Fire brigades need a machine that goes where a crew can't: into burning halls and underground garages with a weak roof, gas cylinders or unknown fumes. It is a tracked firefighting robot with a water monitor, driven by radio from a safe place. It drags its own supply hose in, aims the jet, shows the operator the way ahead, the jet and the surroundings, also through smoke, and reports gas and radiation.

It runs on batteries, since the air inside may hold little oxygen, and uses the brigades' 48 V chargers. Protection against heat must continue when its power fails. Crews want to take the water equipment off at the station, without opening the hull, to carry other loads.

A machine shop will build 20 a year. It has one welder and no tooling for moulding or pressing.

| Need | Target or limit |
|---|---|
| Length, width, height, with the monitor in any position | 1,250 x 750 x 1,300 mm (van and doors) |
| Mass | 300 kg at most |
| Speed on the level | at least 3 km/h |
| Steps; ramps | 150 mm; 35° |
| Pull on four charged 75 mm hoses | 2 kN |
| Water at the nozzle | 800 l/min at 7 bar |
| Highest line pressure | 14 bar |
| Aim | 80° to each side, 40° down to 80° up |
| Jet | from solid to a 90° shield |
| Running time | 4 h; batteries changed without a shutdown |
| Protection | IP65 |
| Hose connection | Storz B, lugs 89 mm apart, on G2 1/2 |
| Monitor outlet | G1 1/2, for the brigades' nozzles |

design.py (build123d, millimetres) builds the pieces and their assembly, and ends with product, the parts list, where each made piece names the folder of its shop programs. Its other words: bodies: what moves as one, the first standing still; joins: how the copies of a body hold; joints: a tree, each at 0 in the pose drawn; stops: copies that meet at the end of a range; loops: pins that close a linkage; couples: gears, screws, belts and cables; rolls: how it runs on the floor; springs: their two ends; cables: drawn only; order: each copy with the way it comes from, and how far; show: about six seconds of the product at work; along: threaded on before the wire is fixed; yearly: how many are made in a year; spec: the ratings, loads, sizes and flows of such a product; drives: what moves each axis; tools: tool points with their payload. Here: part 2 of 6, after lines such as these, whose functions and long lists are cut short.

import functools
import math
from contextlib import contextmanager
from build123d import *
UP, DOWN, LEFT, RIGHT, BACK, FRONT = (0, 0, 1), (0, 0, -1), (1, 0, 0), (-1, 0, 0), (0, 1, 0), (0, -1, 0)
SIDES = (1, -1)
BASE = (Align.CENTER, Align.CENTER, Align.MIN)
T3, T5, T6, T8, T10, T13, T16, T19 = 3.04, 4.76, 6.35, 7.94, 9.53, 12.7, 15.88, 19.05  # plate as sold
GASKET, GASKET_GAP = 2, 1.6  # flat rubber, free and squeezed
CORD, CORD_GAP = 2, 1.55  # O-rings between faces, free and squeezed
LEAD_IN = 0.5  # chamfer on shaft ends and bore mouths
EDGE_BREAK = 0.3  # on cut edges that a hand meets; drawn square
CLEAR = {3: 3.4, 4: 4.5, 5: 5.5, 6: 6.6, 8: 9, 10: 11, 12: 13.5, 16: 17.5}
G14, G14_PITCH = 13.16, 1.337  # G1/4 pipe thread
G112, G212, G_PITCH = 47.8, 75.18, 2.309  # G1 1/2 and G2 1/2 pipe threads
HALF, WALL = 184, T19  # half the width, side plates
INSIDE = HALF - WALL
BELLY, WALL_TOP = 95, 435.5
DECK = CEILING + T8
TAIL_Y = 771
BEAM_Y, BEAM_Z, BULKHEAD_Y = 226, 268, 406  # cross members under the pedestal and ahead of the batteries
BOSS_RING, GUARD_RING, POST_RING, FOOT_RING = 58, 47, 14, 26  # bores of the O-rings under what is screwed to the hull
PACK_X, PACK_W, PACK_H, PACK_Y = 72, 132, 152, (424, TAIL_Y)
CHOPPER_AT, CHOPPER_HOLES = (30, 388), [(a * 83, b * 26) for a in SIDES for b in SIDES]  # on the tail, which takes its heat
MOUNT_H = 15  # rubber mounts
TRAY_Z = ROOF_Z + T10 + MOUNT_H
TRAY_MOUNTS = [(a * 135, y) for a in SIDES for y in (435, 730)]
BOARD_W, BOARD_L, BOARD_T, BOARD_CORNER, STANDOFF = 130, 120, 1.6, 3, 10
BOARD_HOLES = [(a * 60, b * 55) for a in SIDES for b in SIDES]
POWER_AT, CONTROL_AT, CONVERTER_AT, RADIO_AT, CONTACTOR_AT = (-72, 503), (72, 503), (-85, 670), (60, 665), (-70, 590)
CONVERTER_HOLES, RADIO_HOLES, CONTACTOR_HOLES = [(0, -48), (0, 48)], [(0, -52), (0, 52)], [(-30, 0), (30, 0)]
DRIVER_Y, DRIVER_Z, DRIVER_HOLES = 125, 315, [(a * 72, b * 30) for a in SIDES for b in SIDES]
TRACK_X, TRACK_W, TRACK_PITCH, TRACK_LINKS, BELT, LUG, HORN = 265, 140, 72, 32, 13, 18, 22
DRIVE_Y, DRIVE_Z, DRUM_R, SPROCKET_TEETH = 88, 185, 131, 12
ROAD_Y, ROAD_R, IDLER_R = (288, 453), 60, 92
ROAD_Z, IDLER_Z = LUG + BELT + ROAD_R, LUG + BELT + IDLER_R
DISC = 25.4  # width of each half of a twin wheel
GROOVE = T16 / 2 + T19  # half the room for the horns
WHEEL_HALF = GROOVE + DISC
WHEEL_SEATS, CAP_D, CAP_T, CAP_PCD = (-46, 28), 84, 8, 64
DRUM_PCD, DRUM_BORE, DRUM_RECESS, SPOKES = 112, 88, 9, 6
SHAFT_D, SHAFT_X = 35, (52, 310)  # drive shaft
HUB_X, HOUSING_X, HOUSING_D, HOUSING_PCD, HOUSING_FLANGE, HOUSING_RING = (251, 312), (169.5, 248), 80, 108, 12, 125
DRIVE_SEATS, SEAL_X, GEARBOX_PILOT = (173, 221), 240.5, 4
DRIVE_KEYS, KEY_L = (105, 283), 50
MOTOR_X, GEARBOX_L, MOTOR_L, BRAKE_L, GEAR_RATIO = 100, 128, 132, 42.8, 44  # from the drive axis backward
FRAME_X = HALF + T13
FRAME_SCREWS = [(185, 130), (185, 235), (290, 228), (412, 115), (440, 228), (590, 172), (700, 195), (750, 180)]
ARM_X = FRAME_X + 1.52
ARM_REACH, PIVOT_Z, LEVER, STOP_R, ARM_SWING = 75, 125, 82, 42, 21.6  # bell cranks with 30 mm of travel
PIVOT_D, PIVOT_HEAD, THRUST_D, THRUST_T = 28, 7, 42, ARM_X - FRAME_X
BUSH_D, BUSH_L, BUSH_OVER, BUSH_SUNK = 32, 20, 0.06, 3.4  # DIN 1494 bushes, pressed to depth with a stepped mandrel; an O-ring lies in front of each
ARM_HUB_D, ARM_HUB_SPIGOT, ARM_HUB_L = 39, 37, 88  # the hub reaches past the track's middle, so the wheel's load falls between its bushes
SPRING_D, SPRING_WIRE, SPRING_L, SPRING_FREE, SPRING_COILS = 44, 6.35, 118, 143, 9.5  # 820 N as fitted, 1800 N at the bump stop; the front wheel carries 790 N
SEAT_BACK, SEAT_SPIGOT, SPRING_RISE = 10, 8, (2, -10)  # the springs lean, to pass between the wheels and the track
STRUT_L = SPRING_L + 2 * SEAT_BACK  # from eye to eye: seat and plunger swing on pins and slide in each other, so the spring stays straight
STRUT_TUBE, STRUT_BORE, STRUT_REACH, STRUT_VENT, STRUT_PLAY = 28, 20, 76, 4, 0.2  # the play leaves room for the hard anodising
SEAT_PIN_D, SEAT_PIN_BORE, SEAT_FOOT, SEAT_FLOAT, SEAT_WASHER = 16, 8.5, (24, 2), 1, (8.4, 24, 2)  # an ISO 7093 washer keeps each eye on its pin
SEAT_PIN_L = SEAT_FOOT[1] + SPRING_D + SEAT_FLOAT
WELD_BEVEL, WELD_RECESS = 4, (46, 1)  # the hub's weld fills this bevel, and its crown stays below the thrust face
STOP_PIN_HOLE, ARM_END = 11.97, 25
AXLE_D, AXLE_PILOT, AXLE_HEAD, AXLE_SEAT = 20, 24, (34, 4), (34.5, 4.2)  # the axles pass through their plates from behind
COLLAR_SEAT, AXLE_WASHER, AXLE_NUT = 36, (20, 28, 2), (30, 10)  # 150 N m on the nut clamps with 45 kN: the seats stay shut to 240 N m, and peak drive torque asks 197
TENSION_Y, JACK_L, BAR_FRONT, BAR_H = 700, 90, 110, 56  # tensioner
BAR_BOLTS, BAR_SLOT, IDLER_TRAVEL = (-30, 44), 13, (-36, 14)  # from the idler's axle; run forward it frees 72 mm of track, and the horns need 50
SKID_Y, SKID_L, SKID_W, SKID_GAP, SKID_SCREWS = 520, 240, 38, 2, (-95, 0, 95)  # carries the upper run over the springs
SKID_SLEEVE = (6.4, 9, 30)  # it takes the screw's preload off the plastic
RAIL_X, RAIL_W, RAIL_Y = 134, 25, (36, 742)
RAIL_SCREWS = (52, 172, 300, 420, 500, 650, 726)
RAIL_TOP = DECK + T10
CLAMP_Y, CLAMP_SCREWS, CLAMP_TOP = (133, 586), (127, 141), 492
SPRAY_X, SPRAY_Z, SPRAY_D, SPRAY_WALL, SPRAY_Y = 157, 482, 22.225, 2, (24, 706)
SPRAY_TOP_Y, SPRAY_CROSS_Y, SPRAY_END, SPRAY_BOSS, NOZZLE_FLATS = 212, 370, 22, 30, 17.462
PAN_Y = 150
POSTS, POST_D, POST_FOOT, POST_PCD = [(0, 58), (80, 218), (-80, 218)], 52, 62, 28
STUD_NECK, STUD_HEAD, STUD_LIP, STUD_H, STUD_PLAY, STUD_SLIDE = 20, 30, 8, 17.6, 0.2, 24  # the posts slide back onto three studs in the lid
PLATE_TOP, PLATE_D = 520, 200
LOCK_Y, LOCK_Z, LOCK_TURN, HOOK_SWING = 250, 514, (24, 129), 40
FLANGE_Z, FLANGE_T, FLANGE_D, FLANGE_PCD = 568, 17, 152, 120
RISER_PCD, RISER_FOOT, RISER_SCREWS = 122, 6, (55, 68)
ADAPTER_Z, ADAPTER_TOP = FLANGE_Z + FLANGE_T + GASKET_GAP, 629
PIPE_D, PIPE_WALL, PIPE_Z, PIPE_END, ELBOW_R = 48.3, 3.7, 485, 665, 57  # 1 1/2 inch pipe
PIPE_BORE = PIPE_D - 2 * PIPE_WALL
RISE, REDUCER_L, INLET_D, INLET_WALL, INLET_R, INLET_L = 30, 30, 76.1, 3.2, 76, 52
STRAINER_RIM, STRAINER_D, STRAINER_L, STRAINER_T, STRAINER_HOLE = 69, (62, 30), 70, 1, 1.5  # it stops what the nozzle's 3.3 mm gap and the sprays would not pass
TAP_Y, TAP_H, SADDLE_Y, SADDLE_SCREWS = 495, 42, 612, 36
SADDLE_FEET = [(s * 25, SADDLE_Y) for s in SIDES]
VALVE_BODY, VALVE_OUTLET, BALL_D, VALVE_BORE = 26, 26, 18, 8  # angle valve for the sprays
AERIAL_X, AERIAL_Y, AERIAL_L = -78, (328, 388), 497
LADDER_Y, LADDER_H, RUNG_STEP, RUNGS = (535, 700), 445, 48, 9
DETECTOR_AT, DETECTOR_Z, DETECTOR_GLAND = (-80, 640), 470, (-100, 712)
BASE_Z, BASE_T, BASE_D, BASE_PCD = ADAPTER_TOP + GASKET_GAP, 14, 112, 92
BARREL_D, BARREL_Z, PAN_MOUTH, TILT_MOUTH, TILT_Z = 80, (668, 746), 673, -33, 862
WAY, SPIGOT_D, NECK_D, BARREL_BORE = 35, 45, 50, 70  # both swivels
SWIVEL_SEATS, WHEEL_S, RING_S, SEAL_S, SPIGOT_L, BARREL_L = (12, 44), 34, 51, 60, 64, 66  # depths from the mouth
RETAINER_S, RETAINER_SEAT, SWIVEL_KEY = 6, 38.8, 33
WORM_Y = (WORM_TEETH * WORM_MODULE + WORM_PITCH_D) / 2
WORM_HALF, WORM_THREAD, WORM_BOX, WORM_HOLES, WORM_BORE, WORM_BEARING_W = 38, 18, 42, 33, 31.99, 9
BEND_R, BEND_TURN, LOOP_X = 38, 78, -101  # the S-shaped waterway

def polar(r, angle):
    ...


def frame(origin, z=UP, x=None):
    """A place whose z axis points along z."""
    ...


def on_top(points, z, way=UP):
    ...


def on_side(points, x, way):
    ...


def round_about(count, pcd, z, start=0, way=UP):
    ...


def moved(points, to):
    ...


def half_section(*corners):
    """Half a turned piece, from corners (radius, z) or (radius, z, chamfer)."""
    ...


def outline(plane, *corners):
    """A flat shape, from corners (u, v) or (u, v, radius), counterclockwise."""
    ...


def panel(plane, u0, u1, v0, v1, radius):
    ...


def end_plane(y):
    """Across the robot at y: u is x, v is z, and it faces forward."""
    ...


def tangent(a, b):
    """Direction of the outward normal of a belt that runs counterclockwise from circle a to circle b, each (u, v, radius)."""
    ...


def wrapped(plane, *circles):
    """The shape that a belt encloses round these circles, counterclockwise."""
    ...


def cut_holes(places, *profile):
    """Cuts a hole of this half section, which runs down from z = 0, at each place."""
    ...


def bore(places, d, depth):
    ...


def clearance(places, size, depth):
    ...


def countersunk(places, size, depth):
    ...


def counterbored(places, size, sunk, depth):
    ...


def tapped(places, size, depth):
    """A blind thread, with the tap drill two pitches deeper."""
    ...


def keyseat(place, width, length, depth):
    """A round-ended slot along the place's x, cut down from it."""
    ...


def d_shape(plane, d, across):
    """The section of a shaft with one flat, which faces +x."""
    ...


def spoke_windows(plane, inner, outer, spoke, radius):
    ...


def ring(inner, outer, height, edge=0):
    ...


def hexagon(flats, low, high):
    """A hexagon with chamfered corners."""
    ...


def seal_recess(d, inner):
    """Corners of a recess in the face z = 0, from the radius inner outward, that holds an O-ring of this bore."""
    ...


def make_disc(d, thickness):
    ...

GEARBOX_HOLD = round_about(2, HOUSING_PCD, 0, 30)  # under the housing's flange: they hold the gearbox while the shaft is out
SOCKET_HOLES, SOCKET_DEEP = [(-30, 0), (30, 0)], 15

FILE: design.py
# ================================================================ electrics in the hull
def make_battery_pack():
    length = PACK_Y[1] - PACK_Y[0]
    with BuildPart() as pack:  # y = 0 is the end with the plug
        extrude(panel(end_plane(length), -PACK_W / 2, PACK_W / 2, 0, PACK_H, 4), length)
        extrude(panel(end_plane(length), -45, 45, 70, 110, 8), 25, mode=Mode.SUBTRACT)
        with Locations(frame((-45, length - 8, 90), LEFT)):
            Cylinder(5, 90, align=BASE)  # grip
        extrude(panel(end_plane(0), -15, 15, PACK_H - 28, PACK_H - 16, 3), 22)  # blind-mate plug
        chamfer(pack.edges().group_by(Axis.Y)[0], 1)
    return pack.part


def make_battery_socket():
    mouth = PACK_Y[0] - BULKHEAD_Y - T13 / 2
    with BuildPart() as socket:  # z = 0 lies on the bulkhead's back; its floating insert is drawn as one with the frame
        extrude(panel(Plane.XY, -37, 37, -14, 14, 4), mouth)
        extrude(panel(Plane.XY, -20, 20, -10, 10, 4), -SOCKET_DEEP)
        extrude(panel(Plane.XY.offset(-12), -15.5, 15.5, -6.5, 6.5, 3), 30, mode=Mode.SUBTRACT)
        chamfer(socket.faces().sort_by(Axis.Z)[-1].inner_wires()[0].edges(), 2)
        counterbored(on_top(SOCKET_HOLES, mouth), 4, 5.65, 12)
    return socket.part


TRAY_TOP = TRAY_Z + T5
BOARD_POSTS = moved(BOARD_HOLES, POWER_AT) + moved(BOARD_HOLES, CONTROL_AT)
TRAY_UNITS = moved(CONVERTER_HOLES, CONVERTER_AT) + moved(RADIO_HOLES, RADIO_AT) + moved(CONTACTOR_HOLES, CONTACTOR_AT)


def make_tray():
    with BuildPart() as tray:
        extrude(panel(Plane.XY, -148, 148, TRAY_MOUNTS[0][1] - 14, TRAY_MOUNTS[1][1] + 14, 10), T5)
        clearance(on_top(TRAY_MOUNTS, T5), 4, T5)
        clearance(on_top(BOARD_POSTS, T5), 3, T5)
        bore(on_top(TRAY_UNITS, T5), 4, T5)
    return tray.part


def make_rubber_mount():
    with BuildPart() as mount:
        revolve(half_section((0, -8), (2, -8), (2, 0), (7.5, 0), (7.5, MOUNT_H), (2, MOUNT_H), (2, MOUNT_H - 6), (0, MOUNT_H - 6)), Axis.Z)
    return mount.part


def make_board():
    with BuildPart() as board:
        extrude(panel(Plane.XY, -BOARD_W / 2, BOARD_W / 2, -BOARD_L / 2, BOARD_L / 2, BOARD_CORNER), BOARD_T)
        bore(on_top(BOARD_HOLES, BOARD_T), 3.2, BOARD_T)
    return board.part


def make_power_board():
    return make_board()


def make_control_board():
    with BuildPart() as board:
        add(make_board())
        with Locations((0, 0, BOARD_T)):
            Box(12, 12, 4, align=BASE)  # tilt sensor, soldered on
    return board.part


def finned_case(width, length, height, holes, size, fins):
    """A sealed electronics case with cooling fins along y, on a base plate with ears."""
    reach_x, reach_y = (max(abs(p[k]) for p in holes) + 7 for k in (0, 1))
    with BuildPart() as case:
        Box(max(width, 2 * reach_x), max(length, 2 * reach_y), 4, align=BASE)
        Box(width, length, height, align=BASE)
        with Locations((0, 0, height)), GridLocations(width / fins, 0, fins - 1, 1):
            Box(width / fins / 2, length, 10, mode=Mode.SUBTRACT)
        clearance(on_top(holes, 4), size, 4)
    return case.part


def make_motor_controller():
    return finned_case(128, 84, 44, DRIVER_HOLES, 5, 12)


def make_braking_chopper():
    return finned_case(152, 66, 24, CHOPPER_HOLES, 5, 14)


def make_converter():
    return finned_case(74, 80, 36, CONVERTER_HOLES, 4, 8)


def make_radio():
    return finned_case(110, 88, 40, RADIO_HOLES, 4, 11)


def make_contactor():
    with BuildPart() as contactor:
        extrude(panel(Plane.XY, -37, 37, -10, 10, 8), 4)
        Cylinder(22, 52, align=BASE)
        with Locations((-11, 0, 52), (11, 0, 52)):
            Cylinder(3, 10, align=BASE)
        clearance(on_top(CONTACTOR_HOLES, 4), 4, 4)
    return contactor.part


# ================================================================ tracks and running gear
def track_circles(idler_y, grown=0):
    return [(DRIVE_Y, DRIVE_Z, DRUM_R + grown), (ROAD_Y[0], ROAD_Z, ROAD_R + grown), (idler_y, IDLER_Z, IDLER_R + grown)]


def track_stretches(idler_y):
    """Arcs and straights of the cord line: circle, normal at its start, angle wrapped, and the straight that follows."""
    c = track_circles(idler_y, BELT / 2)
    return [(b, tangent(a, b), (tangent(b, d) - tangent(a, b)) % 360, math.sqrt(math.dist(b[:2], d[:2]) ** 2 - (b[2] - d[2]) ** 2))
            for a, b, d in zip(c[-1:] + c[:-1], c, c[1:] + c[:1])]


IDLER_Y = TAIL_Y
for _ in range(8):  # the tensioner sets the idler where the track is taut
    IDLER_Y += (TRACK_LINKS * TRACK_PITCH - sum(c[2] * math.radians(turn) + run for c, start, turn, run in track_stretches(IDLER_Y))) / 2
IDLER_Y = round(IDLER_Y, 1)
TOOTH_START = track_stretches(IDLER_Y)[0][1]


def on_track(s):
    """The place s along the cord line: x across the track, z outward."""
    for (y, z, r), start, turn, run in track_stretches(IDLER_Y):
        arc = r * math.radians(turn)
        if s <= arc + run:
            ny, nz = polar(1, start + turn * min(s / arc, 1))
            ahead = max(s - arc, 0)
            return frame((0, y + r * ny - ahead * nz, z + r * nz + ahead * ny), (0, ny, nz), LEFT)
        s -= arc + run


def tread_block(x0, x1, length, low, high, taper):
    """A lug or horn whose four flanks lean in by taper (inner end, outer end, along the track)."""
    with BuildPart() as block:
        loft([panel(Plane.XY.offset(low), x0, x1, -length / 2, length / 2, 4),
              panel(Plane.XY.offset(high), x0 + taper[0], x1 - taper[1], taper[2] - length / 2, length / 2 - taper[2], 3.5)], ruled=True)
    return block.part


def make_track():
    links = [on_track((k + 0.5) * TRACK_PITCH) for k in range(TRACK_LINKS)]
    lug = tread_block(13, TRACK_W / 2 - 1, 52, BELT / 2 - 5, BELT / 2 + LUG, (5, 10, 10))
    horn = tread_block(T16 / 2 + 3.5, GROOVE - 2, 30, 2 - BELT / 2, -BELT / 2 - HORN, (1.5, 2.5, 8))
    with BuildPart() as track:
        extrude(wrapped(Plane.YZ, *track_circles(IDLER_Y, BELT)), TRACK_W / 2, both=True)
        extrude(wrapped(Plane.YZ, *track_circles(IDLER_Y)), TRACK_W / 2, both=True, mode=Mode.SUBTRACT)
        with Locations(*[at * Rot(0, 0, turn) for at in links for turn in (0, 180)]):
            add([lug, horn])
        with Locations(*[on_track(k * TRACK_PITCH) for k in range(TRACK_LINKS)]):
            Box(T16 + 4, 30, 2 * BELT, mode=Mode.SUBTRACT)  # holes for the sprocket's teeth
    return track.part


def make_sprocket():
    with BuildPart() as sprocket:
        with BuildSketch():
            Circle(DRUM_R - 0.5)
            with PolarLocations(DRUM_R, SPROCKET_TEETH):
                Polygon((-4, -14.5), (5, -13), (16, -6), (16, 6), (5, 13), (-4, 14.5), align=None)
        extrude(amount=T16 / 2, both=True)
        extrude(spoke_windows(Plane.XY, 76, DRUM_R - 24, 34, 8), T16, both=True, mode=Mode.SUBTRACT)
        Hole(HOUSING_D / 2 + 0.25)
        clearance(round_about(SPOKES, DRUM_PCD, T16 / 2), 10, T16)
    return sprocket.part


def make_drum():
    with BuildPart() as drum:  # z points away from the sprocket
        revolve(half_section((DRUM_BORE / 2, 0, LEAD_IN), (DRUM_R, 0, 2), (DRUM_R, DISC, 2), (DRUM_R - 14, DISC, 2), (DRUM_R - 14, DISC - DRUM_RECESS), (DRUM_BORE / 2, DISC - DRUM_RECESS, LEAD_IN)), Axis.Z)
        extrude(spoke_windows(Plane.XY, 70, DRUM_R - 18, 24, 9), DISC, mode=Mode.SUBTRACT)
        clearance(round_about(SPOKES, DRUM_PCD, DISC), 10, DISC)
    return drum.part


def make_drum_spacer():
    with BuildPart() as spacer:
        Cylinder(68, T19, align=BASE)
        Hole(DRUM_BORE / 2)
        clearance(round_about(SPOKES, DRUM_PCD, T19), 10, T19)
    return spacer.part


def make_sprocket_hub():
    (low, high), r = [x - TRACK_X for x in HUB_X], SHAFT_D / 2
    with BuildPart() as hub:
        revolve(half_section((r, low, 1), (HOUSING_D / 2, low, 1), (HOUSING_D / 2, T16 / 2), (68, T16 / 2, LEAD_IN), (68, GROOVE, LEAD_IN),
                             (DRUM_BORE / 2 - 0.1, GROOVE), (DRUM_BORE / 2 - 0.1, GROOVE + 16, 1), (30, GROOVE + 16), (30, high, 1), (r, high, 1)), Axis.Z)
        with Locations((0, 0, low)):
            Box(r + 3.3, 10, high - low, align=(Align.MIN, Align.CENTER, Align.MIN), mode=Mode.SUBTRACT)  # DIN 6885 keyway
        clearance(round_about(SPOKES, DRUM_PCD, GROOVE), 10, T19)
    return hub.part


def make_drive_shaft():
    (low, high), r, clip = SHAFT_X, SHAFT_D / 2, DRIVE_SEATS[0]
    with BuildPart() as shaft:  # z is the distance from the robot's middle
        revolve(half_section((0, low), (r - 2.52, low, 1), (r - 2.52, clip - 9), (r, clip - 9, 1), (r, clip - 1.6), (16.5, clip - 1.6), (16.5, clip), (r, clip), (r, DRIVE_SEATS[1] + 14),
                             (20, DRIVE_SEATS[1] + 14, LEAD_IN), (20, HUB_X[0], 1), (r - 0.02, HUB_X[0]), (r - 0.02, high, 1), (0, high)), Axis.Z)
        keyseat(frame((r - 2.5, 0, DRIVE_KEYS[0]), LEFT, UP), 8, KEY_L, 4)
        keyseat(frame((r, 0, DRIVE_KEYS[1]), LEFT, UP), 10, KEY_L, 5)
        tapped([frame((0, 0, high))], 12, 26)
    return shaft.part


def make_hub_washer():
    return ring(CLEAR[12], 54, T6)


def make_bearing_housing():
    (low, high), r, clip = HOUSING_X, HOUSING_D / 2, DRIVE_SEATS[1] + 14
    with BuildPart() as housing:  # z is the distance from the robot's middle
        revolve(half_section((27.5, low), (r - 0.03, low, 1), (r - 0.03, HALF), (HOUSING_RING / 2, HALF), (HOUSING_RING / 2, HALF + CORD_GAP),
                             (66, HALF + CORD_GAP, LEAD_IN), (66, HALF + HOUSING_FLANGE, 1), (r, HALF + HOUSING_FLANGE), (r, high, 1), (31, high, 1),
                             (31, clip + 2.15), (32.5, clip + 2.15), (32.5, clip), (31, clip), (31, DRIVE_SEATS[0]), (27.5, DRIVE_SEATS[0])), Axis.Z)
        bore(round_about(6, HOUSING_PCD, HALF + HOUSING_FLANGE), 15, 5)  # seats for the bonded seals
        clearance(round_about(6, HOUSING_PCD, HALF + HOUSING_FLANGE), 8, HOUSING_FLANGE)
    return housing.part


def make_housing_spacer():
    return ring(55, 61.8, DRIVE_SEATS[1] - DRIVE_SEATS[0] - 14, LEAD_IN)


def make_shaft_seal():
    with BuildPart() as seal:
        revolve(half_section((20, 0), (22, 0), (23, 4), (28, 4), (28, 0), (31, 0), (31, 7), (20, 7)), Axis.Z)
    return seal.part


GEARBOX_SCREWS = [polar(42, 45 + 90 * k) for k in range(4)]
BRAKE_D, BRAKE_PCD = 103, 90


def input_axis(x):
    """In the gearbox: the motor's axis, which runs along x from the output's."""
    return frame((x, 0, MOTOR_X), LEFT)


def make_gearbox():
    with BuildPart() as box:  # z is the distance from the robot's middle, x points back
        extrude(panel(Plane.XY.offset(42), -62, 62, -64, 64, 26), INSIDE - 14 - 42)
        with Locations((0, 0, INSIDE - 14)):
            Cylinder(63, 14, align=BASE)
        with Locations(input_axis(60)):
            Cylinder(50, GEARBOX_L - 60, align=BASE)  # planetary stage
        revolve(half_section((0, INSIDE), (HOUSING_D / 2 - 0.03, INSIDE), (HOUSING_D / 2 - 0.03, INSIDE + GEARBOX_PILOT, 1), (0, INSIDE + GEARBOX_PILOT)), Axis.Z)
        bore([frame((0, 0, INSIDE + GEARBOX_PILOT))], 50.2, INSIDE)
        bore([Pos(0, 0, INSIDE) * at for at in GEARBOX_HOLD], 6, 14)
        bore([frame((0, 0, MOTOR_X + 30))], 96, 14)  # room for the bevel wheel
        bore([input_axis(GEARBOX_L)], 30.2, GEARBOX_L - 20)
        bore([input_axis(GEARBOX_L)], 70, 4)
        bore([input_axis(GEARBOX_L - 36)], 60.4, 20)  # room for the planets
        bore(round_about(6, HOUSING_PCD, INSIDE), 8, 18)
        bore([input_axis(GEARBOX_L) * at for at in on_top(GEARBOX_SCREWS, 0)], 6, 16)
    return box.part


def make_gearbox_output():
    with BuildPart() as hollow:
        revolve(half_section((15, 44), (25, 44), (25, MOTOR_X + 16.2), (47, MOTOR_X + 16.2), (47, MOTOR_X + 29.8), (25, MOTOR_X + 29.8), (25, INSIDE - 7), (15, INSIDE - 7, 1)), Axis.Z)
        Box(18.3, 8, INSIDE, align=(Align.MIN, Align.CENTER, Align.MIN), mode=Mode.SUBTRACT)
    return hollow.part


def make_gearbox_input():
    with BuildPart() as pinion:  # z = 0 is the motor's flange, which it faces
        revolve(half_section((0, 26 - GEARBOX_L), (15, 26 - GEARBOX_L, 3), (15, -55.9), (30, -55.9), (30, -36.1), (15, -36.1), (15, -5), (0, -5)), Axis.Z)
        extrude(d_shape(Plane.XY, 14, 12.5), -34, mode=Mode.SUBTRACT)
    return pinion.part


def make_track_motor():
    with BuildPart() as motor:  # the hull is sealed: the heat leaves through the gearbox and the side plate
        extrude(panel(Plane.XY, -40, 40, -40, 40, 8), 10)
        revolve(half_section((0, -3), (34.98, -3), (34.98, MOTOR_L - 12), (BRAKE_D / 2, MOTOR_L - 12), (BRAKE_D / 2, MOTOR_L), (0, MOTOR_L)), Axis.Z)
        with Locations((0, 0, 20)), PolarLocations(37, 4):
            Box(12, 22, MOTOR_L - 36, align=BASE)  # cooling ribs
        Hole(7.1)
        bore([frame((0, 0, MOTOR_L - 20))], 42, MOTOR_L - 40)
        clearance(on_top(GEARBOX_SCREWS, 10), 6, 10)
        bore(on_top(GEARBOX_SCREWS, MOTOR_L), 11, 12)  # way for the key
        bore(round_about(3, BRAKE_PCD, MOTOR_L, 90), 5, 11)
    return motor.part


def make_track_motor_rotor():
    with BuildPart() as rotor:
        Cylinder(7, MOTOR_L, align=BASE)
        with Locations((0, 0, 20.1)):
            Cylinder(20.5, MOTOR_L - 40.2, align=BASE)  # magnets
        extrude(d_shape(Plane.XY, 14, 12.5), -30)
        extrude(d_shape(Plane.XY.offset(MOTOR_L), 14, 12.5), 20)
    return rotor.part


def make_brake():
    with BuildPart() as brake:  # with the gearing and its friction the pair holds about twice the pull of a 50 degree slope
        revolve(half_section((15.5, 7.2), (39, 7.2), (39, 0), (BRAKE_D / 2, 0), (BRAKE_D / 2, BRAKE_L, 1), (15.5, BRAKE_L)), Axis.Z)
        bore(round_about(3, BRAKE_PCD, BRAKE_L, 90), 5.3, BRAKE_L)
    return brake.part


def make_brake_disc():
    with BuildPart() as disc:
        revolve(half_section((0, 0.1), (38.5, 0.1), (38.5, 7.1), (15, 7.1), (15, 20), (0, 20)), Axis.Z)
        extrude(d_shape(Plane.XY, 14, 12.5), 20, mode=Mode.SUBTRACT)
    return disc.part


PIVOTS = [(y + ARM_REACH, PIVOT_Z) for y in ROAD_Y]
ANCHORS = [moved([polar(STRUT_L, rise)], (y, z + LEVER))[0] for (y, z), rise in zip(PIVOTS, SPRING_RISE)]
STOP_PINS = [(y, z + STOP_R) for y, z in PIVOTS]
TENSION_SCREWS = [(TENSION_Y, IDLER_Z + b * 18) for b in SIDES]
UPPER_RUN = tangent((IDLER_Y, IDLER_Z, IDLER_R), (DRIVE_Y, DRIVE_Z, DRUM_R))  # direction of its normal


def under_track(y, gap):
    """The point at y that lies this far under the upper run."""
    ny, nz = polar(1, UPPER_RUN)
    return y, DRIVE_Z + (DRUM_R - gap - (y - DRIVE_Y) * ny) / nz


SKID_AT = under_track(SKID_Y, SKID_GAP + T19 / 2)
SKID_HOLES = moved([polar(run, UPPER_RUN - 90) for run in SKID_SCREWS], SKID_AT)


def make_side_frame():
    front, back = FRAME_SCREWS[0][0] - 18, round(IDLER_Y) + BAR_BOLTS[1] + IDLER_TRAVEL[1] + 22
    with BuildPart() as plate:  # it runs on behind the hull to carry the idler on both sides of its axle
        extrude(outline(Plane.YZ, (front, BELLY, 12), (back, BELLY, 24), (back, IDLER_Z + 30, 24), (*under_track(TAIL_Y, 3), 60), (*under_track(SKID_Y - SKID_L / 2, 3), 60), (front, 252, 12)), T13 / 2, both=True)
        extrude(panel(Plane.YZ, 215, 320, 150, 205, 20), T13, both=True, mode=Mode.SUBTRACT)
        with BuildSketch(Plane.YZ):
            with Locations(*[(IDLER_Y + y + sum(IDLER_TRAVEL) / 2, IDLER_Z) for y in BAR_BOLTS]):
                SlotCenterToCenter(IDLER_TRAVEL[1] - IDLER_TRAVEL[0], BAR_SLOT)
        extrude(amount=T13, both=True, mode=Mode.SUBTRACT)
        clearance(on_side(FRAME_SCREWS + TENSION_SCREWS, T13 / 2, LEFT), 8, T13)
        bore(on_side(PIVOTS, T13 / 2, LEFT), 16, T13)
        bore(on_side(ANCHORS, T13 / 2, LEFT), 8, T13)
        bore(on_side(SKID_HOLES, T13 / 2, LEFT), 6, T13)
        bore(on_side(STOP_PINS, T13 / 2, LEFT), STOP_PIN_HOLE, T13)
    return plate.part


def make_skid_rail():
    end, top = SKID_L / 2, T19 / 2
    with BuildPart() as rail:  # z along its screws; the track's inner edge slides on it when it sags
        extrude(outline(Plane.XY, (-end, 2 - top), (6 - end, -top), (end - 6, -top), (end, 2 - top), (end, top - 2), (end - 6, top), (6 - end, top), (-end, top - 2)), SKID_W)
        bore(on_top([(x, 0) for x in SKID_SCREWS], SKID_W), SKID_SLEEVE[1] + 0.1, SKID_W)
        bore(on_top([(x, 0) for x in SKID_SCREWS], SKID_W), 13, SKID_W - SKID_SLEEVE[2])
    return rail.part


def axle_seat(at):
    """The axle's pilot and sunk head, in a plate whose back is at this place."""
    bore([at], AXLE_PILOT, T13)
    bore([at], *AXLE_SEAT)


def swing_arm(s):
    axle, back, r = (-ARM_REACH, ROAD_Z - PIVOT_Z), (-s * T13 / 2, (-s, 0, 0)), ARM_HUB_SPIGOT / 2
    recess, sunk = WELD_RECESS[0] / 2, WELD_RECESS[1]
    with BuildPart() as arm:  # a bell crank about its pivot
        extrude(wrapped(Plane.YZ, (*axle, ARM_END), (0, 0, 31)), T13 / 2, both=True)
        extrude(wrapped(Plane.YZ, (0, 0, 31), (0, LEVER, 13), (-10, STOP_R, 19)), T13 / 2, both=True)
        with BuildSketch(Plane.YZ):
            with BuildLine() as swing:
                CenterArc((0, 0), STOP_R, 90 + 0.3, ARM_SWING - 0.6)
            SlotArc(swing.wire(), 12.4)
        extrude(amount=T13, both=True, mode=Mode.SUBTRACT)
        cut_holes(on_side([(0, 0)], *back), (recess, 0), (recess, -sunk), (r + WELD_BEVEL, -sunk), (r, -sunk - WELD_BEVEL), (r, -T13), (0, -T13))
        axle_seat(*on_side([axle], *back))
        bore(on_side([(0, LEVER)], T13 / 2, LEFT), 8, T13)
    return arm.part


def make_swing_arm():
    return swing_arm(1)


def make_right_swing_arm():
    return swing_arm(-1)


def arm_hub(stock):
    r, spigot, inner, end = ARM_HUB_D / 2, ARM_HUB_SPIGOT / 2 - 0.05, BUSH_D / 2 - stock, -2 * stock
    with BuildPart() as hub:
        revolve(half_section((inner, end, LEAD_IN + stock - end), (spigot, end), (spigot, T13), (r, T13), (r, ARM_HUB_L, LEAD_IN), (inner, ARM_HUB_L, LEAD_IN + stock)), Axis.Z)
    return hub.part


def make_arm_hub():
    return arm_hub(0)  # welded into the arm's bevel from the frame's side, where no wheel passes; then that end is faced and the bore finished


def make_pivot_bush():
    return ring(PIVOT_D, BUSH_D + BUSH_OVER, BUSH_L, 0.4)


def make_thrust_washer():
    return ring(PIVOT_D + 0.4, THRUST_D, THRUST_T)


PIVOT_L = ARM_HUB_L + 2 * THRUST_T + 0.2


def make_pivot_pin():
    r, top = PIVOT_D / 2 - 0.02, PIVOT_L + PIVOT_HEAD
    with BuildPart() as pin:  # its head covers the hub's end, and so keeps the arm on
        revolve(half_section((8.25, 0), (r, 0, 1), (r, PIVOT_L), (THRUST_D / 2, PIVOT_L), (THRUST_D / 2, top, 1), (8.25, top)), Axis.Z)
    return pin.part


def make_stop_pin():
    with BuildPart() as pin:
        revolve(half_section((0, 0), (6, 0, 1), (6, 26, 1), (0, 26)), Axis.Z)
    return pin.part

def strut_end(d, bore_d=0):
    """A head round its eye, the spring's spigot, and a rod or tube of this size toward +z."""
    r, spigot, shoulder, tip = SPRING_D / 2, SPRING_D / 2 - SPRING_WIRE - 0.4, SEAT_BACK + SEAT_SPIGOT, SEAT_BACK + STRUT_REACH
    inside = [(bore_d / 2, tip, LEAD_IN), (bore_d / 2, shoulder), (0, shoulder)] if bore_d else [(0, tip)]
    with BuildPart() as blank:
        revolve(half_section((0, -SEAT_BACK), (r, -SEAT_BACK, 1), (r, SEAT_BACK, LEAD_IN), (spigot, SEAT_BACK), (spigot, shoulder, 1), (d / 2, shoulder), (d / 2, tip, 1), *inside), Axis.Z)
    return blank.part


STRUT_EYE = [frame((SPRING_D / 2, 0, 0), LEFT)]


def seat_blank():
    return strut_end(STRUT_TUBE, STRUT_BORE)


def plunger_blank():
    return strut_end(STRUT_BORE - STRUT_PLAY)


def make_spring_seat():
    with BuildPart() as seat:  # a cross hole vents and drains its bore
        add(seat_blank())
        bore(STRUT_EYE, SEAT_PIN_D, SPRING_D)
        bore([frame((0, STRUT_TUBE / 2, SEAT_BACK + SEAT_SPIGOT + STRUT_VENT), BACK)], STRUT_VENT, STRUT_TUBE)
    return seat.part


def make_spring_plunger():
    with BuildPart() as plunger:
        add(plunger_blank())
        bore(STRUT_EYE, SEAT_PIN_D, SPRING_D)
    return plunger.part


def make_seat_pin():
    r, inner, (foot, foot_t) = (SEAT_PIN_D - STRUT_PLAY) / 2, SEAT_PIN_BORE / 2, SEAT_FOOT
    with BuildPart() as pin:  # its screw clamps it, and leaves the eye free
        revolve(half_section((inner, 0), (foot / 2, 0, EDGE_BREAK), (foot / 2, foot_t, EDGE_BREAK), (r, foot_t), (r, SEAT_PIN_L, LEAD_IN), (inner, SEAT_PIN_L)), Axis.Z)
    return pin.part


def make_seat_spacer():
    return ring(CLEAR[8], SEAT_FOOT[0], ARM_X - FRAME_X + T13, LEAD_IN)


def make_wheel_spring():
    return ring(SPRING_D - 2 * SPRING_WIRE, SPRING_D, SPRING_L)


def make_idler_bar():
    back = BAR_BOLTS[1] + 22
    with BuildPart() as bar:  # about the idler's axle; its bolts stand in the frame's slots, before and behind the axle
        extrude(outline(Plane.YZ, (-BAR_FRONT, -BAR_H / 2, 4), (back, -BAR_H / 2, 20), (back, BAR_H / 2, 20), (-BAR_FRONT, BAR_H / 2, 4)), T13 / 2, both=True)
        bore(on_side([(y, 0) for y in BAR_BOLTS], T13 / 2, LEFT), 12, T13)
        axle_seat(frame((-T13 / 2, 0, 0), RIGHT))
    return bar.part


TENSION_H = 20


def make_tension_block():
    with BuildPart() as block:  # z along its screws, x along the robot
        extrude(panel(Plane.XY, -10, 10, -28, 28, 3), TENSION_H)
        clearance(on_top([(0, z - IDLER_Z) for y, z in TENSION_SCREWS], TENSION_H), 8, TENSION_H)
        bore([frame((10, 0, TENSION_H / 2 + 1), LEFT)], 12, 20)
    return block.part


AXLE_ROOT, AXLE_CLAMPED = ARM_X + T13 - TRACK_X, WHEEL_SEATS[1] + 14
AXLE_THREAD = (AXLE_CLAMPED + 3.5, AXLE_CLAMPED + AXLE_WASHER[2] + AXLE_NUT[1] + 2)


def make_bar_shim():
    return ring(CLEAR[12], 40, THRUST_T)


def make_axle():
    r, pilot, head, under = AXLE_D / 2, AXLE_PILOT / 2 + 0.025, AXLE_HEAD[0] / 2, AXLE_ROOT - T13 + AXLE_SEAT[1]
    start, tip = AXLE_THREAD
    with BuildPart() as axle:  # z = 0 is the track's middle; its nut clamps bearings, sleeve, collar and plate against its head; bar hardened and tempered as sold
        revolve(half_section((0, under - AXLE_HEAD[1]), (head, under - AXLE_HEAD[1], LEAD_IN), (head, under), (pilot, under), (pilot, AXLE_ROOT - 0.5, LEAD_IN), (r, AXLE_ROOT - 0.5),
                             (r, AXLE_CLAMPED + 1), (r - 1.15, AXLE_CLAMPED + 1), (r - 1.15, start), (r, start), (r, tip, 1.2), (0, tip)), Axis.Z)
    return axle.part


def make_axle_collar():
    r, seat, nose = AXLE_D / 2 + 0.05, COLLAR_SEAT / 2, AXLE_WASHER[1] / 2
    with BuildPart() as collar:  # its seat on the plate is masked from the coating; its nose bears on the inner ring only
        revolve(half_section((r, AXLE_ROOT, LEAD_IN), (seat, AXLE_ROOT), (seat, WHEEL_SEATS[0] - 1, LEAD_IN), (nose, WHEEL_SEATS[0] - 1), (nose, WHEEL_SEATS[0]), (r, WHEEL_SEATS[0])), Axis.Z)
    return collar.part


def make_axle_sleeve():
    return ring(AXLE_D + 0.1, 26, WHEEL_SEATS[1] - WHEEL_SEATS[0] - 14, 0.3)  # as long as the wheel's spacer


def twin_wheel(r, waist):
    """The half section of a wheel that straddles the horns; its bearings go in from +z."""
    return half_section((19, -WHEEL_HALF, LEAD_IN), (r, -WHEEL_HALF, 3), (r, -GROOVE, 2), (waist, -GROOVE), (waist, GROOVE), (r, GROOVE, 2), (r, WHEEL_HALF, 3),
                        (23.5, WHEEL_HALF, 1), (23.5, WHEEL_SEATS[0]), (19, WHEEL_SEATS[0]))


def make_road_wheel():
    with BuildPart() as wheel:
        revolve(twin_wheel(ROAD_R, ROAD_R - HORN - 3), Axis.Z)
        tapped(round_about(6, CAP_PCD, WHEEL_HALF), 5, 12)
    return wheel.part


def make_idler():
    with BuildPart() as wheel:
        revolve(twin_wheel(IDLER_R, 42), Axis.Z)
        extrude(spoke_windows(Plane.XY, 47, IDLER_R - 13, 16, 8), WHEEL_HALF, both=True, mode=Mode.SUBTRACT)
        tapped(round_about(6, CAP_PCD, WHEEL_HALF), 5, 12)
    return wheel.part


def make_wheel_spacer():
    return ring(41, 46.8, WHEEL_SEATS[1] - WHEEL_SEATS[0] - 14, LEAD_IN)


def make_wheel_cap():
    low, room = WHEEL_SEATS[1] + 14 - WHEEL_HALF, AXLE_THREAD[1] + 1 - WHEEL_HALF
    with BuildPart() as cap:
        revolve(half_section((0, room), (20, room), (20, low), (23.45, low, LEAD_IN), (23.45, 0), (CAP_D / 2, 0), (CAP_D / 2, CAP_T, 2.5), (16, CAP_T), (13, CAP_T + 3), (0, CAP_T + 3)), Axis.Z)
        counterbored(round_about(6, CAP_PCD, CAP_T), 5, 5, CAP_T)
    return cap.part


# ================================================================ deck fittings and water pipes
def make_rail():
    with BuildPart() as rail:
        extrude(panel(Plane.XY, -RAIL_W / 2, RAIL_W / 2, *RAIL_Y, 10), T10)
        countersunk(on_top([(0, y) for y in RAIL_SCREWS], T10), 5, T10)
        bore(on_top([(x - RAIL_X, y) for x in CLAMP_SCREWS for y in CLAMP_Y] + [(0, y) for y in LADDER_Y], T10), 5, T10)
        bore(on_top([(0, LOCK_Y)], T10), 8, T10)
    return rail.part


def make_pipe_clamp():
    heel, split, low, high = CLAMP_SCREWS[0] - 7 - SPRAY_X, sum(CLAMP_SCREWS) / 2 - SPRAY_X, RAIL_TOP - SPRAY_Z, CLAMP_TOP - SPRAY_Z
    with BuildPart() as clamp:  # about the pipe; the inner screw holds the heel down, the outer draws the slit shut
        with BuildSketch(Plane.XZ):
            Circle(SPRAY_D / 2 + 4.5)
            Polygon((heel, low), (-10.5, low), (-10.5, -8), (0, 0), (-8, high), (heel, high), align=None)
            Circle(SPRAY_D / 2, mode=Mode.SUBTRACT)
            Polygon((0, -1.8), (0, 1.8), (split + 1.8, 1.8), (split + 1.8, high), (split - 1.8, high), (split - 1.8, -1.8), align=None, mode=Mode.SUBTRACT)
        extrude(amount=T13 / 2, both=True)
        clearance(on_top([(x - SPRAY_X, 0) for x in CLAMP_SCREWS], high + 6), 5, high - low + 6)
    return clamp.part


SPRAY_PORTS = [frame((0, SPRAY_TOP_Y, 0), UP), frame((0, SPRAY_CROSS_Y, 0), LEFT, UP), frame((0, SPRAY_CROSS_Y, 0), RIGHT, UP)]


def make_spray_pipe():
    with BuildPart() as pipe:
        with BuildSketch(end_plane(SPRAY_Y[1])):
            Circle(SPRAY_D / 2)
            Circle(SPRAY_D / 2 - SPRAY_WALL, mode=Mode.SUBTRACT)
        extrude(amount=SPRAY_Y[1] - SPRAY_Y[0])
        bore([at * Pos(0, 0, SPRAY_D / 2) for at in SPRAY_PORTS], 9, 6)
    return pipe.part


def make_pipe_end():
    r = SPRAY_D / 2
    with BuildPart() as end:  # G1/4 inside
        revolve(half_section((5.9, -5), (r - SPRAY_WALL - 0.1, -5, LEAD_IN), (r - SPRAY_WALL - 0.1, 0), (r, 0), (r, SPRAY_END, LEAD_IN), (G14 / 2, SPRAY_END), (G14 / 2, SPRAY_END - 13), (5.9, SPRAY_END - 13)), Axis.Z)
    return end.part


def boss_blank(pipe_d, height):
    low = math.sqrt(pipe_d ** 2 / 4 - 9 ** 2)
    with BuildPart() as blank:  # G1/4 inside
        revolve(half_section((5.9, low), (9.5, low), (9.5, height, LEAD_IN), (G14 / 2, height), (G14 / 2, height - 13), (5.9, height - 13)), Axis.Z)
    return blank.part


def coped_boss(pipe_d, height):
    with BuildPart() as boss:  # it stands on a pipe that runs along y
        add(boss_blank(pipe_d, height))
        Cylinder(pipe_d / 2, 30, rotation=(90, 0, 0), mode=Mode.SUBTRACT)
    return boss.part


def make_spray_boss():
    return coped_boss(SPRAY_D, SPRAY_BOSS)


def make_tap_boss():
    return coped_boss(PIPE_D, TAP_H)


def make_spray_nozzle():
    with BuildPart() as nozzle:  # G1/4
        with BuildSketch():
            RegularPolygon(NOZZLE_FLATS / 2, 6, major_radius=False)
        extrude(amount=6)
        revolve(half_section((0, -10), (G14 / 2, -10, 1), (G14 / 2, 0), (8, 0), (8, 10, 1.5), (0, 10)), Axis.Z)
        cut_holes([frame((0, 0, -10), DOWN)], (3, 0), (3, -14), (1, -15.2), (1, -20), (0, -20))
    return nozzle.part


VALVE_AT = Pos(0, TAP_Y, PIPE_Z + TAP_H)
BALL_AT = frame((0, 0, VALVE_BODY / 2), LEFT)
VALVE_CASE_X, VALVE_KNOB = (-62, -20), frame((-20, -66, 38), LEFT)
TEE_AT = frame((0, -VALVE_OUTLET, VALVE_BODY / 2), FRONT)


def make_spray_valve():
    half, (far, near) = VALVE_BODY / 2, VALVE_CASE_X
    with BuildPart() as valve:  # G1/4 down and forward; the motor's case lies beside the body
        extrude(outline(Plane.YZ.offset(far), (-18, -2, 5), (18, -2, 5), (18, 76, 10), (-90, 76, 10), (-90, 26, 4), (-18, 26)), near - far)
        extrude(panel(Plane.XY, -half, half, -half, half, 4), VALVE_BODY)
        revolve(half_section((0, -9), (G14 / 2, -9, 1), (G14 / 2, 0), (0, 0)), Axis.Z)
        with Locations(TEE_AT * frame((0, 0, 0), DOWN)):
            Cylinder(10, VALVE_OUTLET - half, align=BASE)
        with Locations(frame((near, 0, half), LEFT)):
            Cylinder(9, -near - half, align=BASE)  # neck
        with Locations(BALL_AT):
            Sphere(BALL_D / 2 + 0.02, mode=Mode.SUBTRACT)
        bore([BALL_AT], 6.04, 30)
        bore([frame((0, 0, -9), DOWN)], VALVE_BORE, 9 + half)
        bore([TEE_AT], VALVE_BORE, VALVE_OUTLET)
        bore([TEE_AT], G14, 12)
        bore([VALVE_KNOB], 5, 9)
    return valve.part


def make_spray_valve_ball():
    with BuildPart() as ball:  # z along its stem; drawn shut, a quarter turn from the inlet
        Sphere(BALL_D / 2)
        with Locations((0, 0, -29.9)):
            Cylinder(3, 29.9, align=BASE)
        for way in (RIGHT, BACK):
            bore([frame((0, 0, 0), way) * Pos(0, 0, BALL_D / 2)], VALVE_BORE - 0.4, BALL_D / 2 + 3)
    return ball.part


def make_spray_valve_knob():
    with BuildPart() as knob:  # on the motor's manual override
        revolve(half_section((0, -7), (2.5, -7, LEAD_IN), (2.5, 0), (7, 0), (7, 3), (10, 3), (10, 12, 1.5), (0, 12)), Axis.Z)
        with Locations((0, 0, 3)), PolarLocations(11, 8):
            Cylinder(2.2, 9, align=BASE, mode=Mode.SUBTRACT)
    return knob.part


def hose_fitting(*ways):
    with BuildPart() as fitting:  # G1/4, with barbs for 8 mm hose
        revolve(half_section((0, -9), (G14 / 2, -9, 1), (G14 / 2, 0), (0, 0)), Axis.Z)
        add(hexagon(17, 0, 17))
        for way in ways:
            with Locations(frame((0, 0, 9), way)):
                Cylinder(4, 24, align=BASE)
        bore([frame((0, 0, 12))], 6, 21)
        for way in ways:
            bore([frame((0, 0, 9), way) * Pos(0, 0, 24)], 5.6, 24)
    return fitting.part


def make_hose_tee():
    return hose_fitting(LEFT, RIGHT)


def make_hose_elbow():
    return hose_fitting(LEFT)


def feed_hose(s, *via):
    tee_z, elbow_x = PIPE_Z + TAP_H + VALVE_BODY / 2, s * (SPRAY_X - SPRAY_BOSS - 9)
    start, end = Vector(s * 25, TAP_Y - VALVE_OUTLET - 9, tee_z), Vector(elbow_x, SPRAY_CROSS_Y, SPRAY_Z + 25)
    with BuildPart() as hose:
        with BuildLine() as path:
            Line(start - Vector(s * 14, 0, 0), start)
            Spline(start, *[(s * x, y, tee_z) for x, y in via], end, tangents=[(s, 0, 0), DOWN])
            Line(end, end - Vector(0, 0, 14))
        with BuildSketch(Plane(start - Vector(s * 14, 0, 0), z_dir=(s, 0, 0))):
            Circle(6.5)
            Circle(4, mode=Mode.SUBTRACT)
        sweep(path=path.wire())
        with Locations(frame(start, (-s, 0, 0)), frame(end, DOWN)):
            add(ring(12, 15, 14))  # ferrules
    return hose.part


def make_left_feed_hose():
    return feed_hose(1, (68, 444), (105, 392))


def make_right_feed_hose():
    return feed_hose(-1, (96, 448), (116, 396))


POST_H = PLATE_TOP - T10 - DECK
POST_SCREWS = [p for post in POSTS for p in moved([polar(POST_PCD / 2, 45 + 90 * k) for k in range(4)], post)]
RISER_FEET = [polar(r, 45 + 90 * k) for r in RISER_SCREWS for k in range(4)]
RISER_BOLTS = [polar(RISER_PCD / 2, a) for a in (0, 180, 270)]
PIPE_SLOT = PIPE_D + 5


def post_blank():
    with BuildPart() as blank:
        revolve(half_section((0, 0), (POST_FOOT / 2, 0, LEAD_IN), (POST_FOOT / 2, T10, 1), (POST_D / 2, T10), (POST_D / 2, 24), (POST_D / 2 - 2, 26), (POST_D / 2 - 2, POST_H, LEAD_IN), (0, POST_H)), Axis.Z)
    return blank.part


def make_post():
    neck, head, mouth = STUD_NECK / 2 + STUD_PLAY, STUD_HEAD / 2 + STUD_PLAY, end_plane(POST_FOOT / 2)
    with BuildPart() as post:  # its T-slot opens to the rear, so recoil and hose draw it onto its stud
        add(post_blank())
        extrude(panel(mouth, -head - 4.9, head + 4.9, STUD_LIP, STUD_LIP + 10, 4.9), POST_FOOT / 2 + head, mode=Mode.SUBTRACT)
        extrude(outline(mouth, (-neck, -1), (neck, -1), (neck, STUD_LIP + 1), (-neck, STUD_LIP + 1)), POST_FOOT / 2 + STUD_NECK / 2, mode=Mode.SUBTRACT)
        extrude(outline(mouth, (-head, -1), (head, -1), (head, STUD_LIP + 1), (-head, STUD_LIP + 1)), POST_FOOT / 2 - STUD_SLIDE + STUD_HEAD / 2 + 1, mode=Mode.SUBTRACT)  # here the head passes
        tapped(round_about(4, POST_PCD, POST_H, 45), 5, 13)
    return post.part


def make_deck_stud():
    under = STUD_LIP + STUD_PLAY / 2
    with BuildPart() as stud:  # M10 inside
        revolve(half_section((5, 0), (STUD_NECK / 2, 0), (STUD_NECK / 2, under), (STUD_HEAD / 2, under, 1.5), (STUD_HEAD / 2, STUD_H, 1), (5, STUD_H)), Axis.Z)
    return stud.part


def pipe_slot(plane):
    with BuildSketch(plane) as slot:
        with Locations((0, PLATE_D / 2)):
            SlotCenterToCenter(PLATE_D, PIPE_SLOT, rotation=90)
    return slot.sketch


def make_pedestal_plate():
    posts = moved(POSTS, (0, -PAN_Y))
    with BuildPart() as plate:
        with BuildSketch() as shape:
            Circle(PLATE_D / 2)
            with Locations(*posts):
                Circle(POST_D / 2)
            fillet([v for v in shape.vertices() if any(abs(math.dist((v.X, v.Y), p) - POST_D / 2) < 0.01 for p in posts) and abs(math.hypot(v.X, v.Y) - PLATE_D / 2) < 0.01], 25)
        extrude(amount=-T10)
        extrude(pipe_slot(Plane.XY), -T10, mode=Mode.SUBTRACT)
        countersunk(on_top(moved(POST_SCREWS, (0, -PAN_Y)), 0), 5, T10)
        bore(on_top(RISER_FEET, 0), 4, T10)
        clearance(on_top(RISER_BOLTS, 0), 8, T10)
    return plate.part


def make_riser():
    height = FLANGE_Z - PLATE_TOP
    with BuildPart() as riser:  # three pillars on a foot ring, with room for the flange bolts between them
        with BuildSketch():
            Circle(FLANGE_D / 2 - 6)
            Circle(FLANGE_D / 2 - 25, mode=Mode.SUBTRACT)
            for angle in (45, 135):
                Rectangle(FLANGE_D, 38, rotation=angle, mode=Mode.SUBTRACT)
        extrude(amount=height)
        Cylinder(FLANGE_D / 2, RISER_FOOT, align=BASE)
        extrude(pipe_slot(Plane.XY), height, mode=Mode.SUBTRACT)
        with Locations((0, FLANGE_D / 4, RISER_FOOT)):
            Box(FLANGE_D / 2, FLANGE_D / 2, height, align=BASE, mode=Mode.SUBTRACT)
        countersunk(on_top(RISER_FEET, RISER_FOOT), 4, RISER_FOOT)
        clearance(on_top(RISER_BOLTS, height), 8, height)
    return riser.part


STRAP_L = math.dist(POSTS[1], (RAIL_X, LOCK_Y))


def make_lock_strap():
    reach = STRAP_L + POST_D / 2 + STUD_PLAY
    with BuildPart() as strap:  # a hook about its spindle: it lies on a rear post's foot and reaches round in front of the post, which then cannot slide off its stud
        with BuildSketch():
            Circle(reach + 12)
            add(outline(Plane.XY, (-14, -14, 13), (STRAP_L - 32, -14, 6), (STRAP_L - 32, 0), (reach - 2, 0), (reach - 2, -14), (reach + 14, -14), (reach + 14, 40), (STRAP_L - 22, 40, 20), (-14, 14, 13)), mode=Mode.INTERSECT)
            with BuildLine() as swing:
                CenterArc((0, 0), STRAP_L, 0, -HOOK_SWING)
            SlotArc(swing.wire(), POST_D + 2 * STUD_PLAY, mode=Mode.SUBTRACT)
        extrude(amount=T8)
        clearance([frame((0, 0, T8))], 8, T8)
    return strap.part


LOCK_H = LOCK_Z - RAIL_TOP - T8


def make_lock_spindle():
    with BuildPart() as spindle:
        revolve(half_section((0, -T8 - 8.5), (4, -T8 - 8.5, 0.8), (4, -5), (3.1, -5), (3.1, -2), (4, -2), (4, 0), (10, 0, LEAD_IN), (10, LOCK_H + 11, 2), (0, LOCK_H + 11)), Axis.Z)
        bore([frame((10, 0, LOCK_H), LEFT)], 8.2, 20)
    return spindle.part


def make_lock_pin():
    with BuildPart() as pin:  # through the spindle into the grip
        revolve(half_section((0, -30), (7, -30, 2), (7, -10), (4, -10), (4, 7), (3.1, 7), (3.1, 10), (4, 10), (4, 26, 0.8), (0, 26)), Axis.Z)
    return pin.part


def make_lock_grip():
    with BuildPart() as grip:
        revolve(half_section((0, 0), (10, 0, 1), (12, 16), (12, 44), (10.5, 60, 3), (0, 60)), Axis.Z)
        tapped([frame((0, 0, 0), DOWN)], 8, 19)
    return grip.part


def make_pipe_flange():
    neck = PIPE_Z + ELBOW_R - FLANGE_Z
    with BuildPart() as flange:
        revolve(half_section((PIPE_BORE / 2, neck), (PIPE_D / 2, neck, 1), (PIPE_D / 2, neck + 8), (PIPE_D / 2 + 6, 0), (FLANGE_D / 2, 0, 1), (FLANGE_D / 2, FLANGE_T, 1), (PIPE_BORE / 2, FLANGE_T)), Axis.Z)
        clearance(round_about(4, FLANGE_PCD, FLANGE_T, 45), 12, FLANGE_T)
        bore(on_top(RISER_BOLTS, FLANGE_T), 8, FLANGE_T)
    return flange.part


def pipe_elbow(d, wall, radius, angle):
    """It starts at the origin along z and bends toward x."""
    with BuildPart() as elbow:
        with BuildSketch():
            Circle(d / 2)
            Circle(d / 2 - wall, mode=Mode.SUBTRACT)
        revolve(axis=Axis((radius, 0, 0), BACK), revolution_arc=angle)
    return elbow.part


def past_elbow(radius, angle):
    return Pos(radius, 0, 0) * Rot(0, angle, 0) * Pos(-radius, 0, 0)


def make_riser_elbow():
    return pipe_elbow(PIPE_D, PIPE_WALL, ELBOW_R, 90)


def make_rising_elbow():
    return pipe_elbow(PIPE_D, PIPE_WALL, ELBOW_R, RISE)


def make_inlet_elbow():
    return pipe_elbow(INLET_D, INLET_WALL, INLET_R, 2 * RISE)


def make_main_pipe():
    with BuildPart() as pipe:
        with BuildSketch(end_plane(PIPE_END)):
            Circle(PIPE_D / 2)
            Circle(PIPE_BORE / 2, mode=Mode.SUBTRACT)
        extrude(amount=PIPE_END - PAN_Y - ELBOW_R)
        bore([frame((0, TAP_Y, PIPE_D / 2))], 11, 8)
    return pipe.part


def make_reducer():
    with BuildPart() as reducer:
        revolve(half_section((PIPE_BORE / 2, 0), (PIPE_D / 2, 0), (PIPE_D / 2, 3), (INLET_D / 2, REDUCER_L - 5), (INLET_D / 2, REDUCER_L),
                             (INLET_D / 2 - INLET_WALL, REDUCER_L), (INLET_D / 2 - INLET_WALL, REDUCER_L - 3), (PIPE_BORE / 2, 5)), Axis.Z)
    return reducer.part


INLET_THREAD = 20


def make_inlet_socket():
    shoulder, r = INLET_L - INLET_THREAD, G212 / 2
    with BuildPart() as socket:  # G2 1/2 for the Storz B adapter
        revolve(half_section((INLET_D / 2 - INLET_WALL, 0), (INLET_D / 2, 0), (INLET_D / 2, 10), (46, 12), (46, shoulder, 1), (r - 1.8, shoulder), (r - 1.8, shoulder + 4), (r, shoulder + 4),
                             (r, INLET_L, 1.5), (STRAINER_RIM / 2, INLET_L), (STRAINER_RIM / 2, INLET_L - STRAINER_T), (32, INLET_L - STRAINER_T), (32, 14), (INLET_D / 2 - INLET_WALL, 6)), Axis.Z)
    return socket.part


def make_inlet_strainer():
    (mouth, tip), rim, t = [d / 2 for d in STRAINER_D], STRAINER_RIM / 2 - 0.2, STRAINER_T
    with BuildPart() as strainer:  # the coupling traps its rim; it empties through the coupling when the hose is off and the main drains; its holes are drawn as slots
        revolve(half_section((0, -STRAINER_L), (tip, -STRAINER_L), (mouth, -t), (rim, -t), (rim, 0), (mouth - t, 0), (tip - t, t - STRAINER_L), (0, t - STRAINER_L)), Axis.Z)
        with Locations((0, 0, -STRAINER_L / 2)), PolarLocations(tip - t, 36):
            Box(mouth - tip + t, STRAINER_HOLE, STRAINER_L - 10, align=(Align.MIN, Align.CENTER, Align.CENTER), mode=Mode.SUBTRACT)
    return strainer.part


def make_storz_coupling():
    with BuildPart() as coupling:  # Storz B, lugs 89 apart
        revolve(half_section((G212 / 2, 0), (45, 0, 1), (45, 22), (63, 28), (63, 46, 3), (50, 46), (50, 38), (32, 38), (32, INLET_THREAD + 0.2), (G212 / 2, INLET_THREAD + 0.2)), Axis.Z)
        with Locations((0, 0, 38)), PolarLocations(89 / 2 + 3, 2):
            Box(6, 26, 20, align=BASE)
        with Locations((0, 0, 53)), PolarLocations(89 / 2 + 6, 2):
            Box(12, 26, 5, align=BASE)
    return coupling.part


def pipe_block(low, high):
    """Half a pipe support, about the pipe."""
    with BuildPart() as block:
        with BuildSketch(Plane.XZ):
            Circle(PIPE_D / 2 + 6)
            with Locations((0, (low + high) / 2)):
                RectangleRounded(2 * SADDLE_SCREWS + 16, high - low, 1)
            Circle(PIPE_D / 2, mode=Mode.SUBTRACT)
            with Locations((0, math.copysign(PIPE_D / 2 - 1, -low))):
                Rectangle(2 * PIPE_D, PIPE_D, mode=Mode.SUBTRACT)
        extrude(amount=T13 / 2, both=True)
    return block.part


def make_pipe_saddle():
    with BuildPart() as saddle:
        add(pipe_block(DECK - PIPE_Z, -1))
        tapped(on_top([(s * SADDLE_SCREWS, 0) for s in SIDES], -1), 6, 13)
        tapped(on_top(moved(SADDLE_FEET, (0, -SADDLE_Y)), DECK - PIPE_Z, DOWN), 5, 13)
    return saddle.part


def make_saddle_cap():
    with BuildPart() as cap:
        add(pipe_block(1, 9))
        clearance(on_top([(s * SADDLE_SCREWS, 0) for s in SIDES], 9), 6, 8)
    return cap.part


def flange_gasket(d, pcd, size):
    with BuildPart() as gasket:
        add(ring(PIPE_BORE + 1, d, GASKET))
        clearance(round_about(4, pcd, GASKET, 45), size, GASKET)
    return gasket.part


def make_flange_gasket():
    return flange_gasket(FLANGE_D - 2, FLANGE_PCD, 12)


def make_base_gasket():
    return flange_gasket(BASE_D + 2, BASE_PCD, 10)


def make_adapter():
    height = ADAPTER_TOP - ADAPTER_Z
    with BuildPart() as adapter:
        revolve(half_section((PIPE_BORE / 2, 0), (FLANGE_D / 2, 0, 1), (FLANGE_D / 2, height - 14, 2), (BASE_D / 2 + 2, height), (WAY / 2, height), (WAY / 2, height - 10)), Axis.Z)
        tapped(round_about(4, FLANGE_PCD, 0, 45, DOWN), 12, 19.5)
        tapped(round_about(4, BASE_PCD, height, 45), 10, 17)
    return adapter.part


def make_aerial():
    with BuildPart() as aerial:
        revolve(half_section((0, -7), (8, -7, 1), (8, 0), (11, 0), (11, 10, 1), (8.5, 12), (8.5, 70), (6.5, 76), (6.5, AERIAL_L, 2), (0, AERIAL_L)), Axis.Z)
    return aerial.part


def make_breather():
    with BuildPart() as breather:
        revolve(half_section((0, -7), (8, -7, 1), (8, 0), (0, 0)), Axis.Z)
        add(hexagon(19, 0, 8))
    return breather.part


LADDER_D, RUNG_D, LADDER_SEAT, LADDER_SCREW = 5.5, 5, 40, 47


def make_guard_post():
    return make_disc(LADDER_D, LADDER_H + 3 - LADDER_SEAT)


def make_guard_rung():
    return make_disc(RUNG_D, LADDER_Y[1] - LADDER_Y[0] + 8)


def make_guard_foot():
    coils = [corner for z in range(10, 37, 3) for corner in ((8, z), (9.5, z + 1.5))]
    with BuildPart() as foot:  # a knock lays the thin guard over on these springs, and it stands up again
        revolve(half_section((0, -8), (2.5, -8, LEAD_IN), (2.5, 0), (10, 0), (10, 10), *coils, (8, 37), (8, 54, 1), (0, 54)), Axis.Z)
        bore([frame((0, 0, 54))], LADDER_D + 0.1, 54 - LADDER_SEAT)
        bore([frame((8, 0, LADDER_SCREW), LEFT)], 4, 8)
    return foot.part


def make_detector_post():
    height = DETECTOR_Z - DECK
    with BuildPart() as post:
        revolve(half_section(*seal_recess(POST_RING, 0), (12, 0, LEAD_IN), (12, height, LEAD_IN), (3.1, height), (3.1, height + 2.5), (4, height + 2.5), (4, height + 12, 0.8), (0, height + 12)), Axis.Z)
        tapped([frame((0, 0, 0), DOWN)], 8, 15)
    return post.part


def make_gas_detector():
    with BuildPart() as detector:
        extrude(panel(Plane.XY, -28, 28, -80, 20, 8), 44)
        fillet(detector.edges().group_by(Axis.Z)[-1], 6)
        with Locations((0, -30, 44)), GridLocations(16, 0, 3, 1):
            Box(3, 70, 3, mode=Mode.SUBTRACT)  # gas inlets
        bore([frame((0, 0, 0), DOWN)], 8, 15)
    return detector.part


# ================================================================ monitor
MOUTHS = [frame((0, 0, PAN_MOUTH), UP), frame((TILT_MOUTH, 0, TILT_Z), RIGHT, UP)]  # z runs into each swivel, y toward its worm
BEND_START = PAN_MOUTH + BARREL_L + 2
BEND_END = (polar(BEND_R, BEND_TURN)[0] - BEND_R, BEND_START + polar(BEND_R, BEND_TURN)[1])
RUN_NORMAL = polar(1, BEND_TURN)
LOOP_R = (RUN_NORMAL[0] * (LOOP_X - BEND_END[0]) + RUN_NORMAL[1] * (TILT_Z - BEND_END[1])) / (1 + RUN_NORMAL[1])
LOOP_START = (LOOP_X - LOOP_R * RUN_NORMAL[0], TILT_Z - LOOP_R - LOOP_R * RUN_NORMAL[1])
WORM_ENDS = [Pos(0, WORM_Y, WHEEL_S) * frame((s * WORM_HALF, 0, 0), (s, 0, 0)) for s in (-1, 1)]  # motor end, free end
WORM_SCREWS = [(a * WORM_HOLES / 2, b * WORM_HOLES / 2) for a in SIDES for b in SIDES]
RETAINER_SCREWS = [[frame((s * RETAINER_SEAT, 0, RETAINER_S), (s, 0, 0)) for s in SIDES], [frame((0, s * RETAINER_SEAT, RETAINER_S), (0, s, 0)) for s in SIDES]]
DRAFT = 2
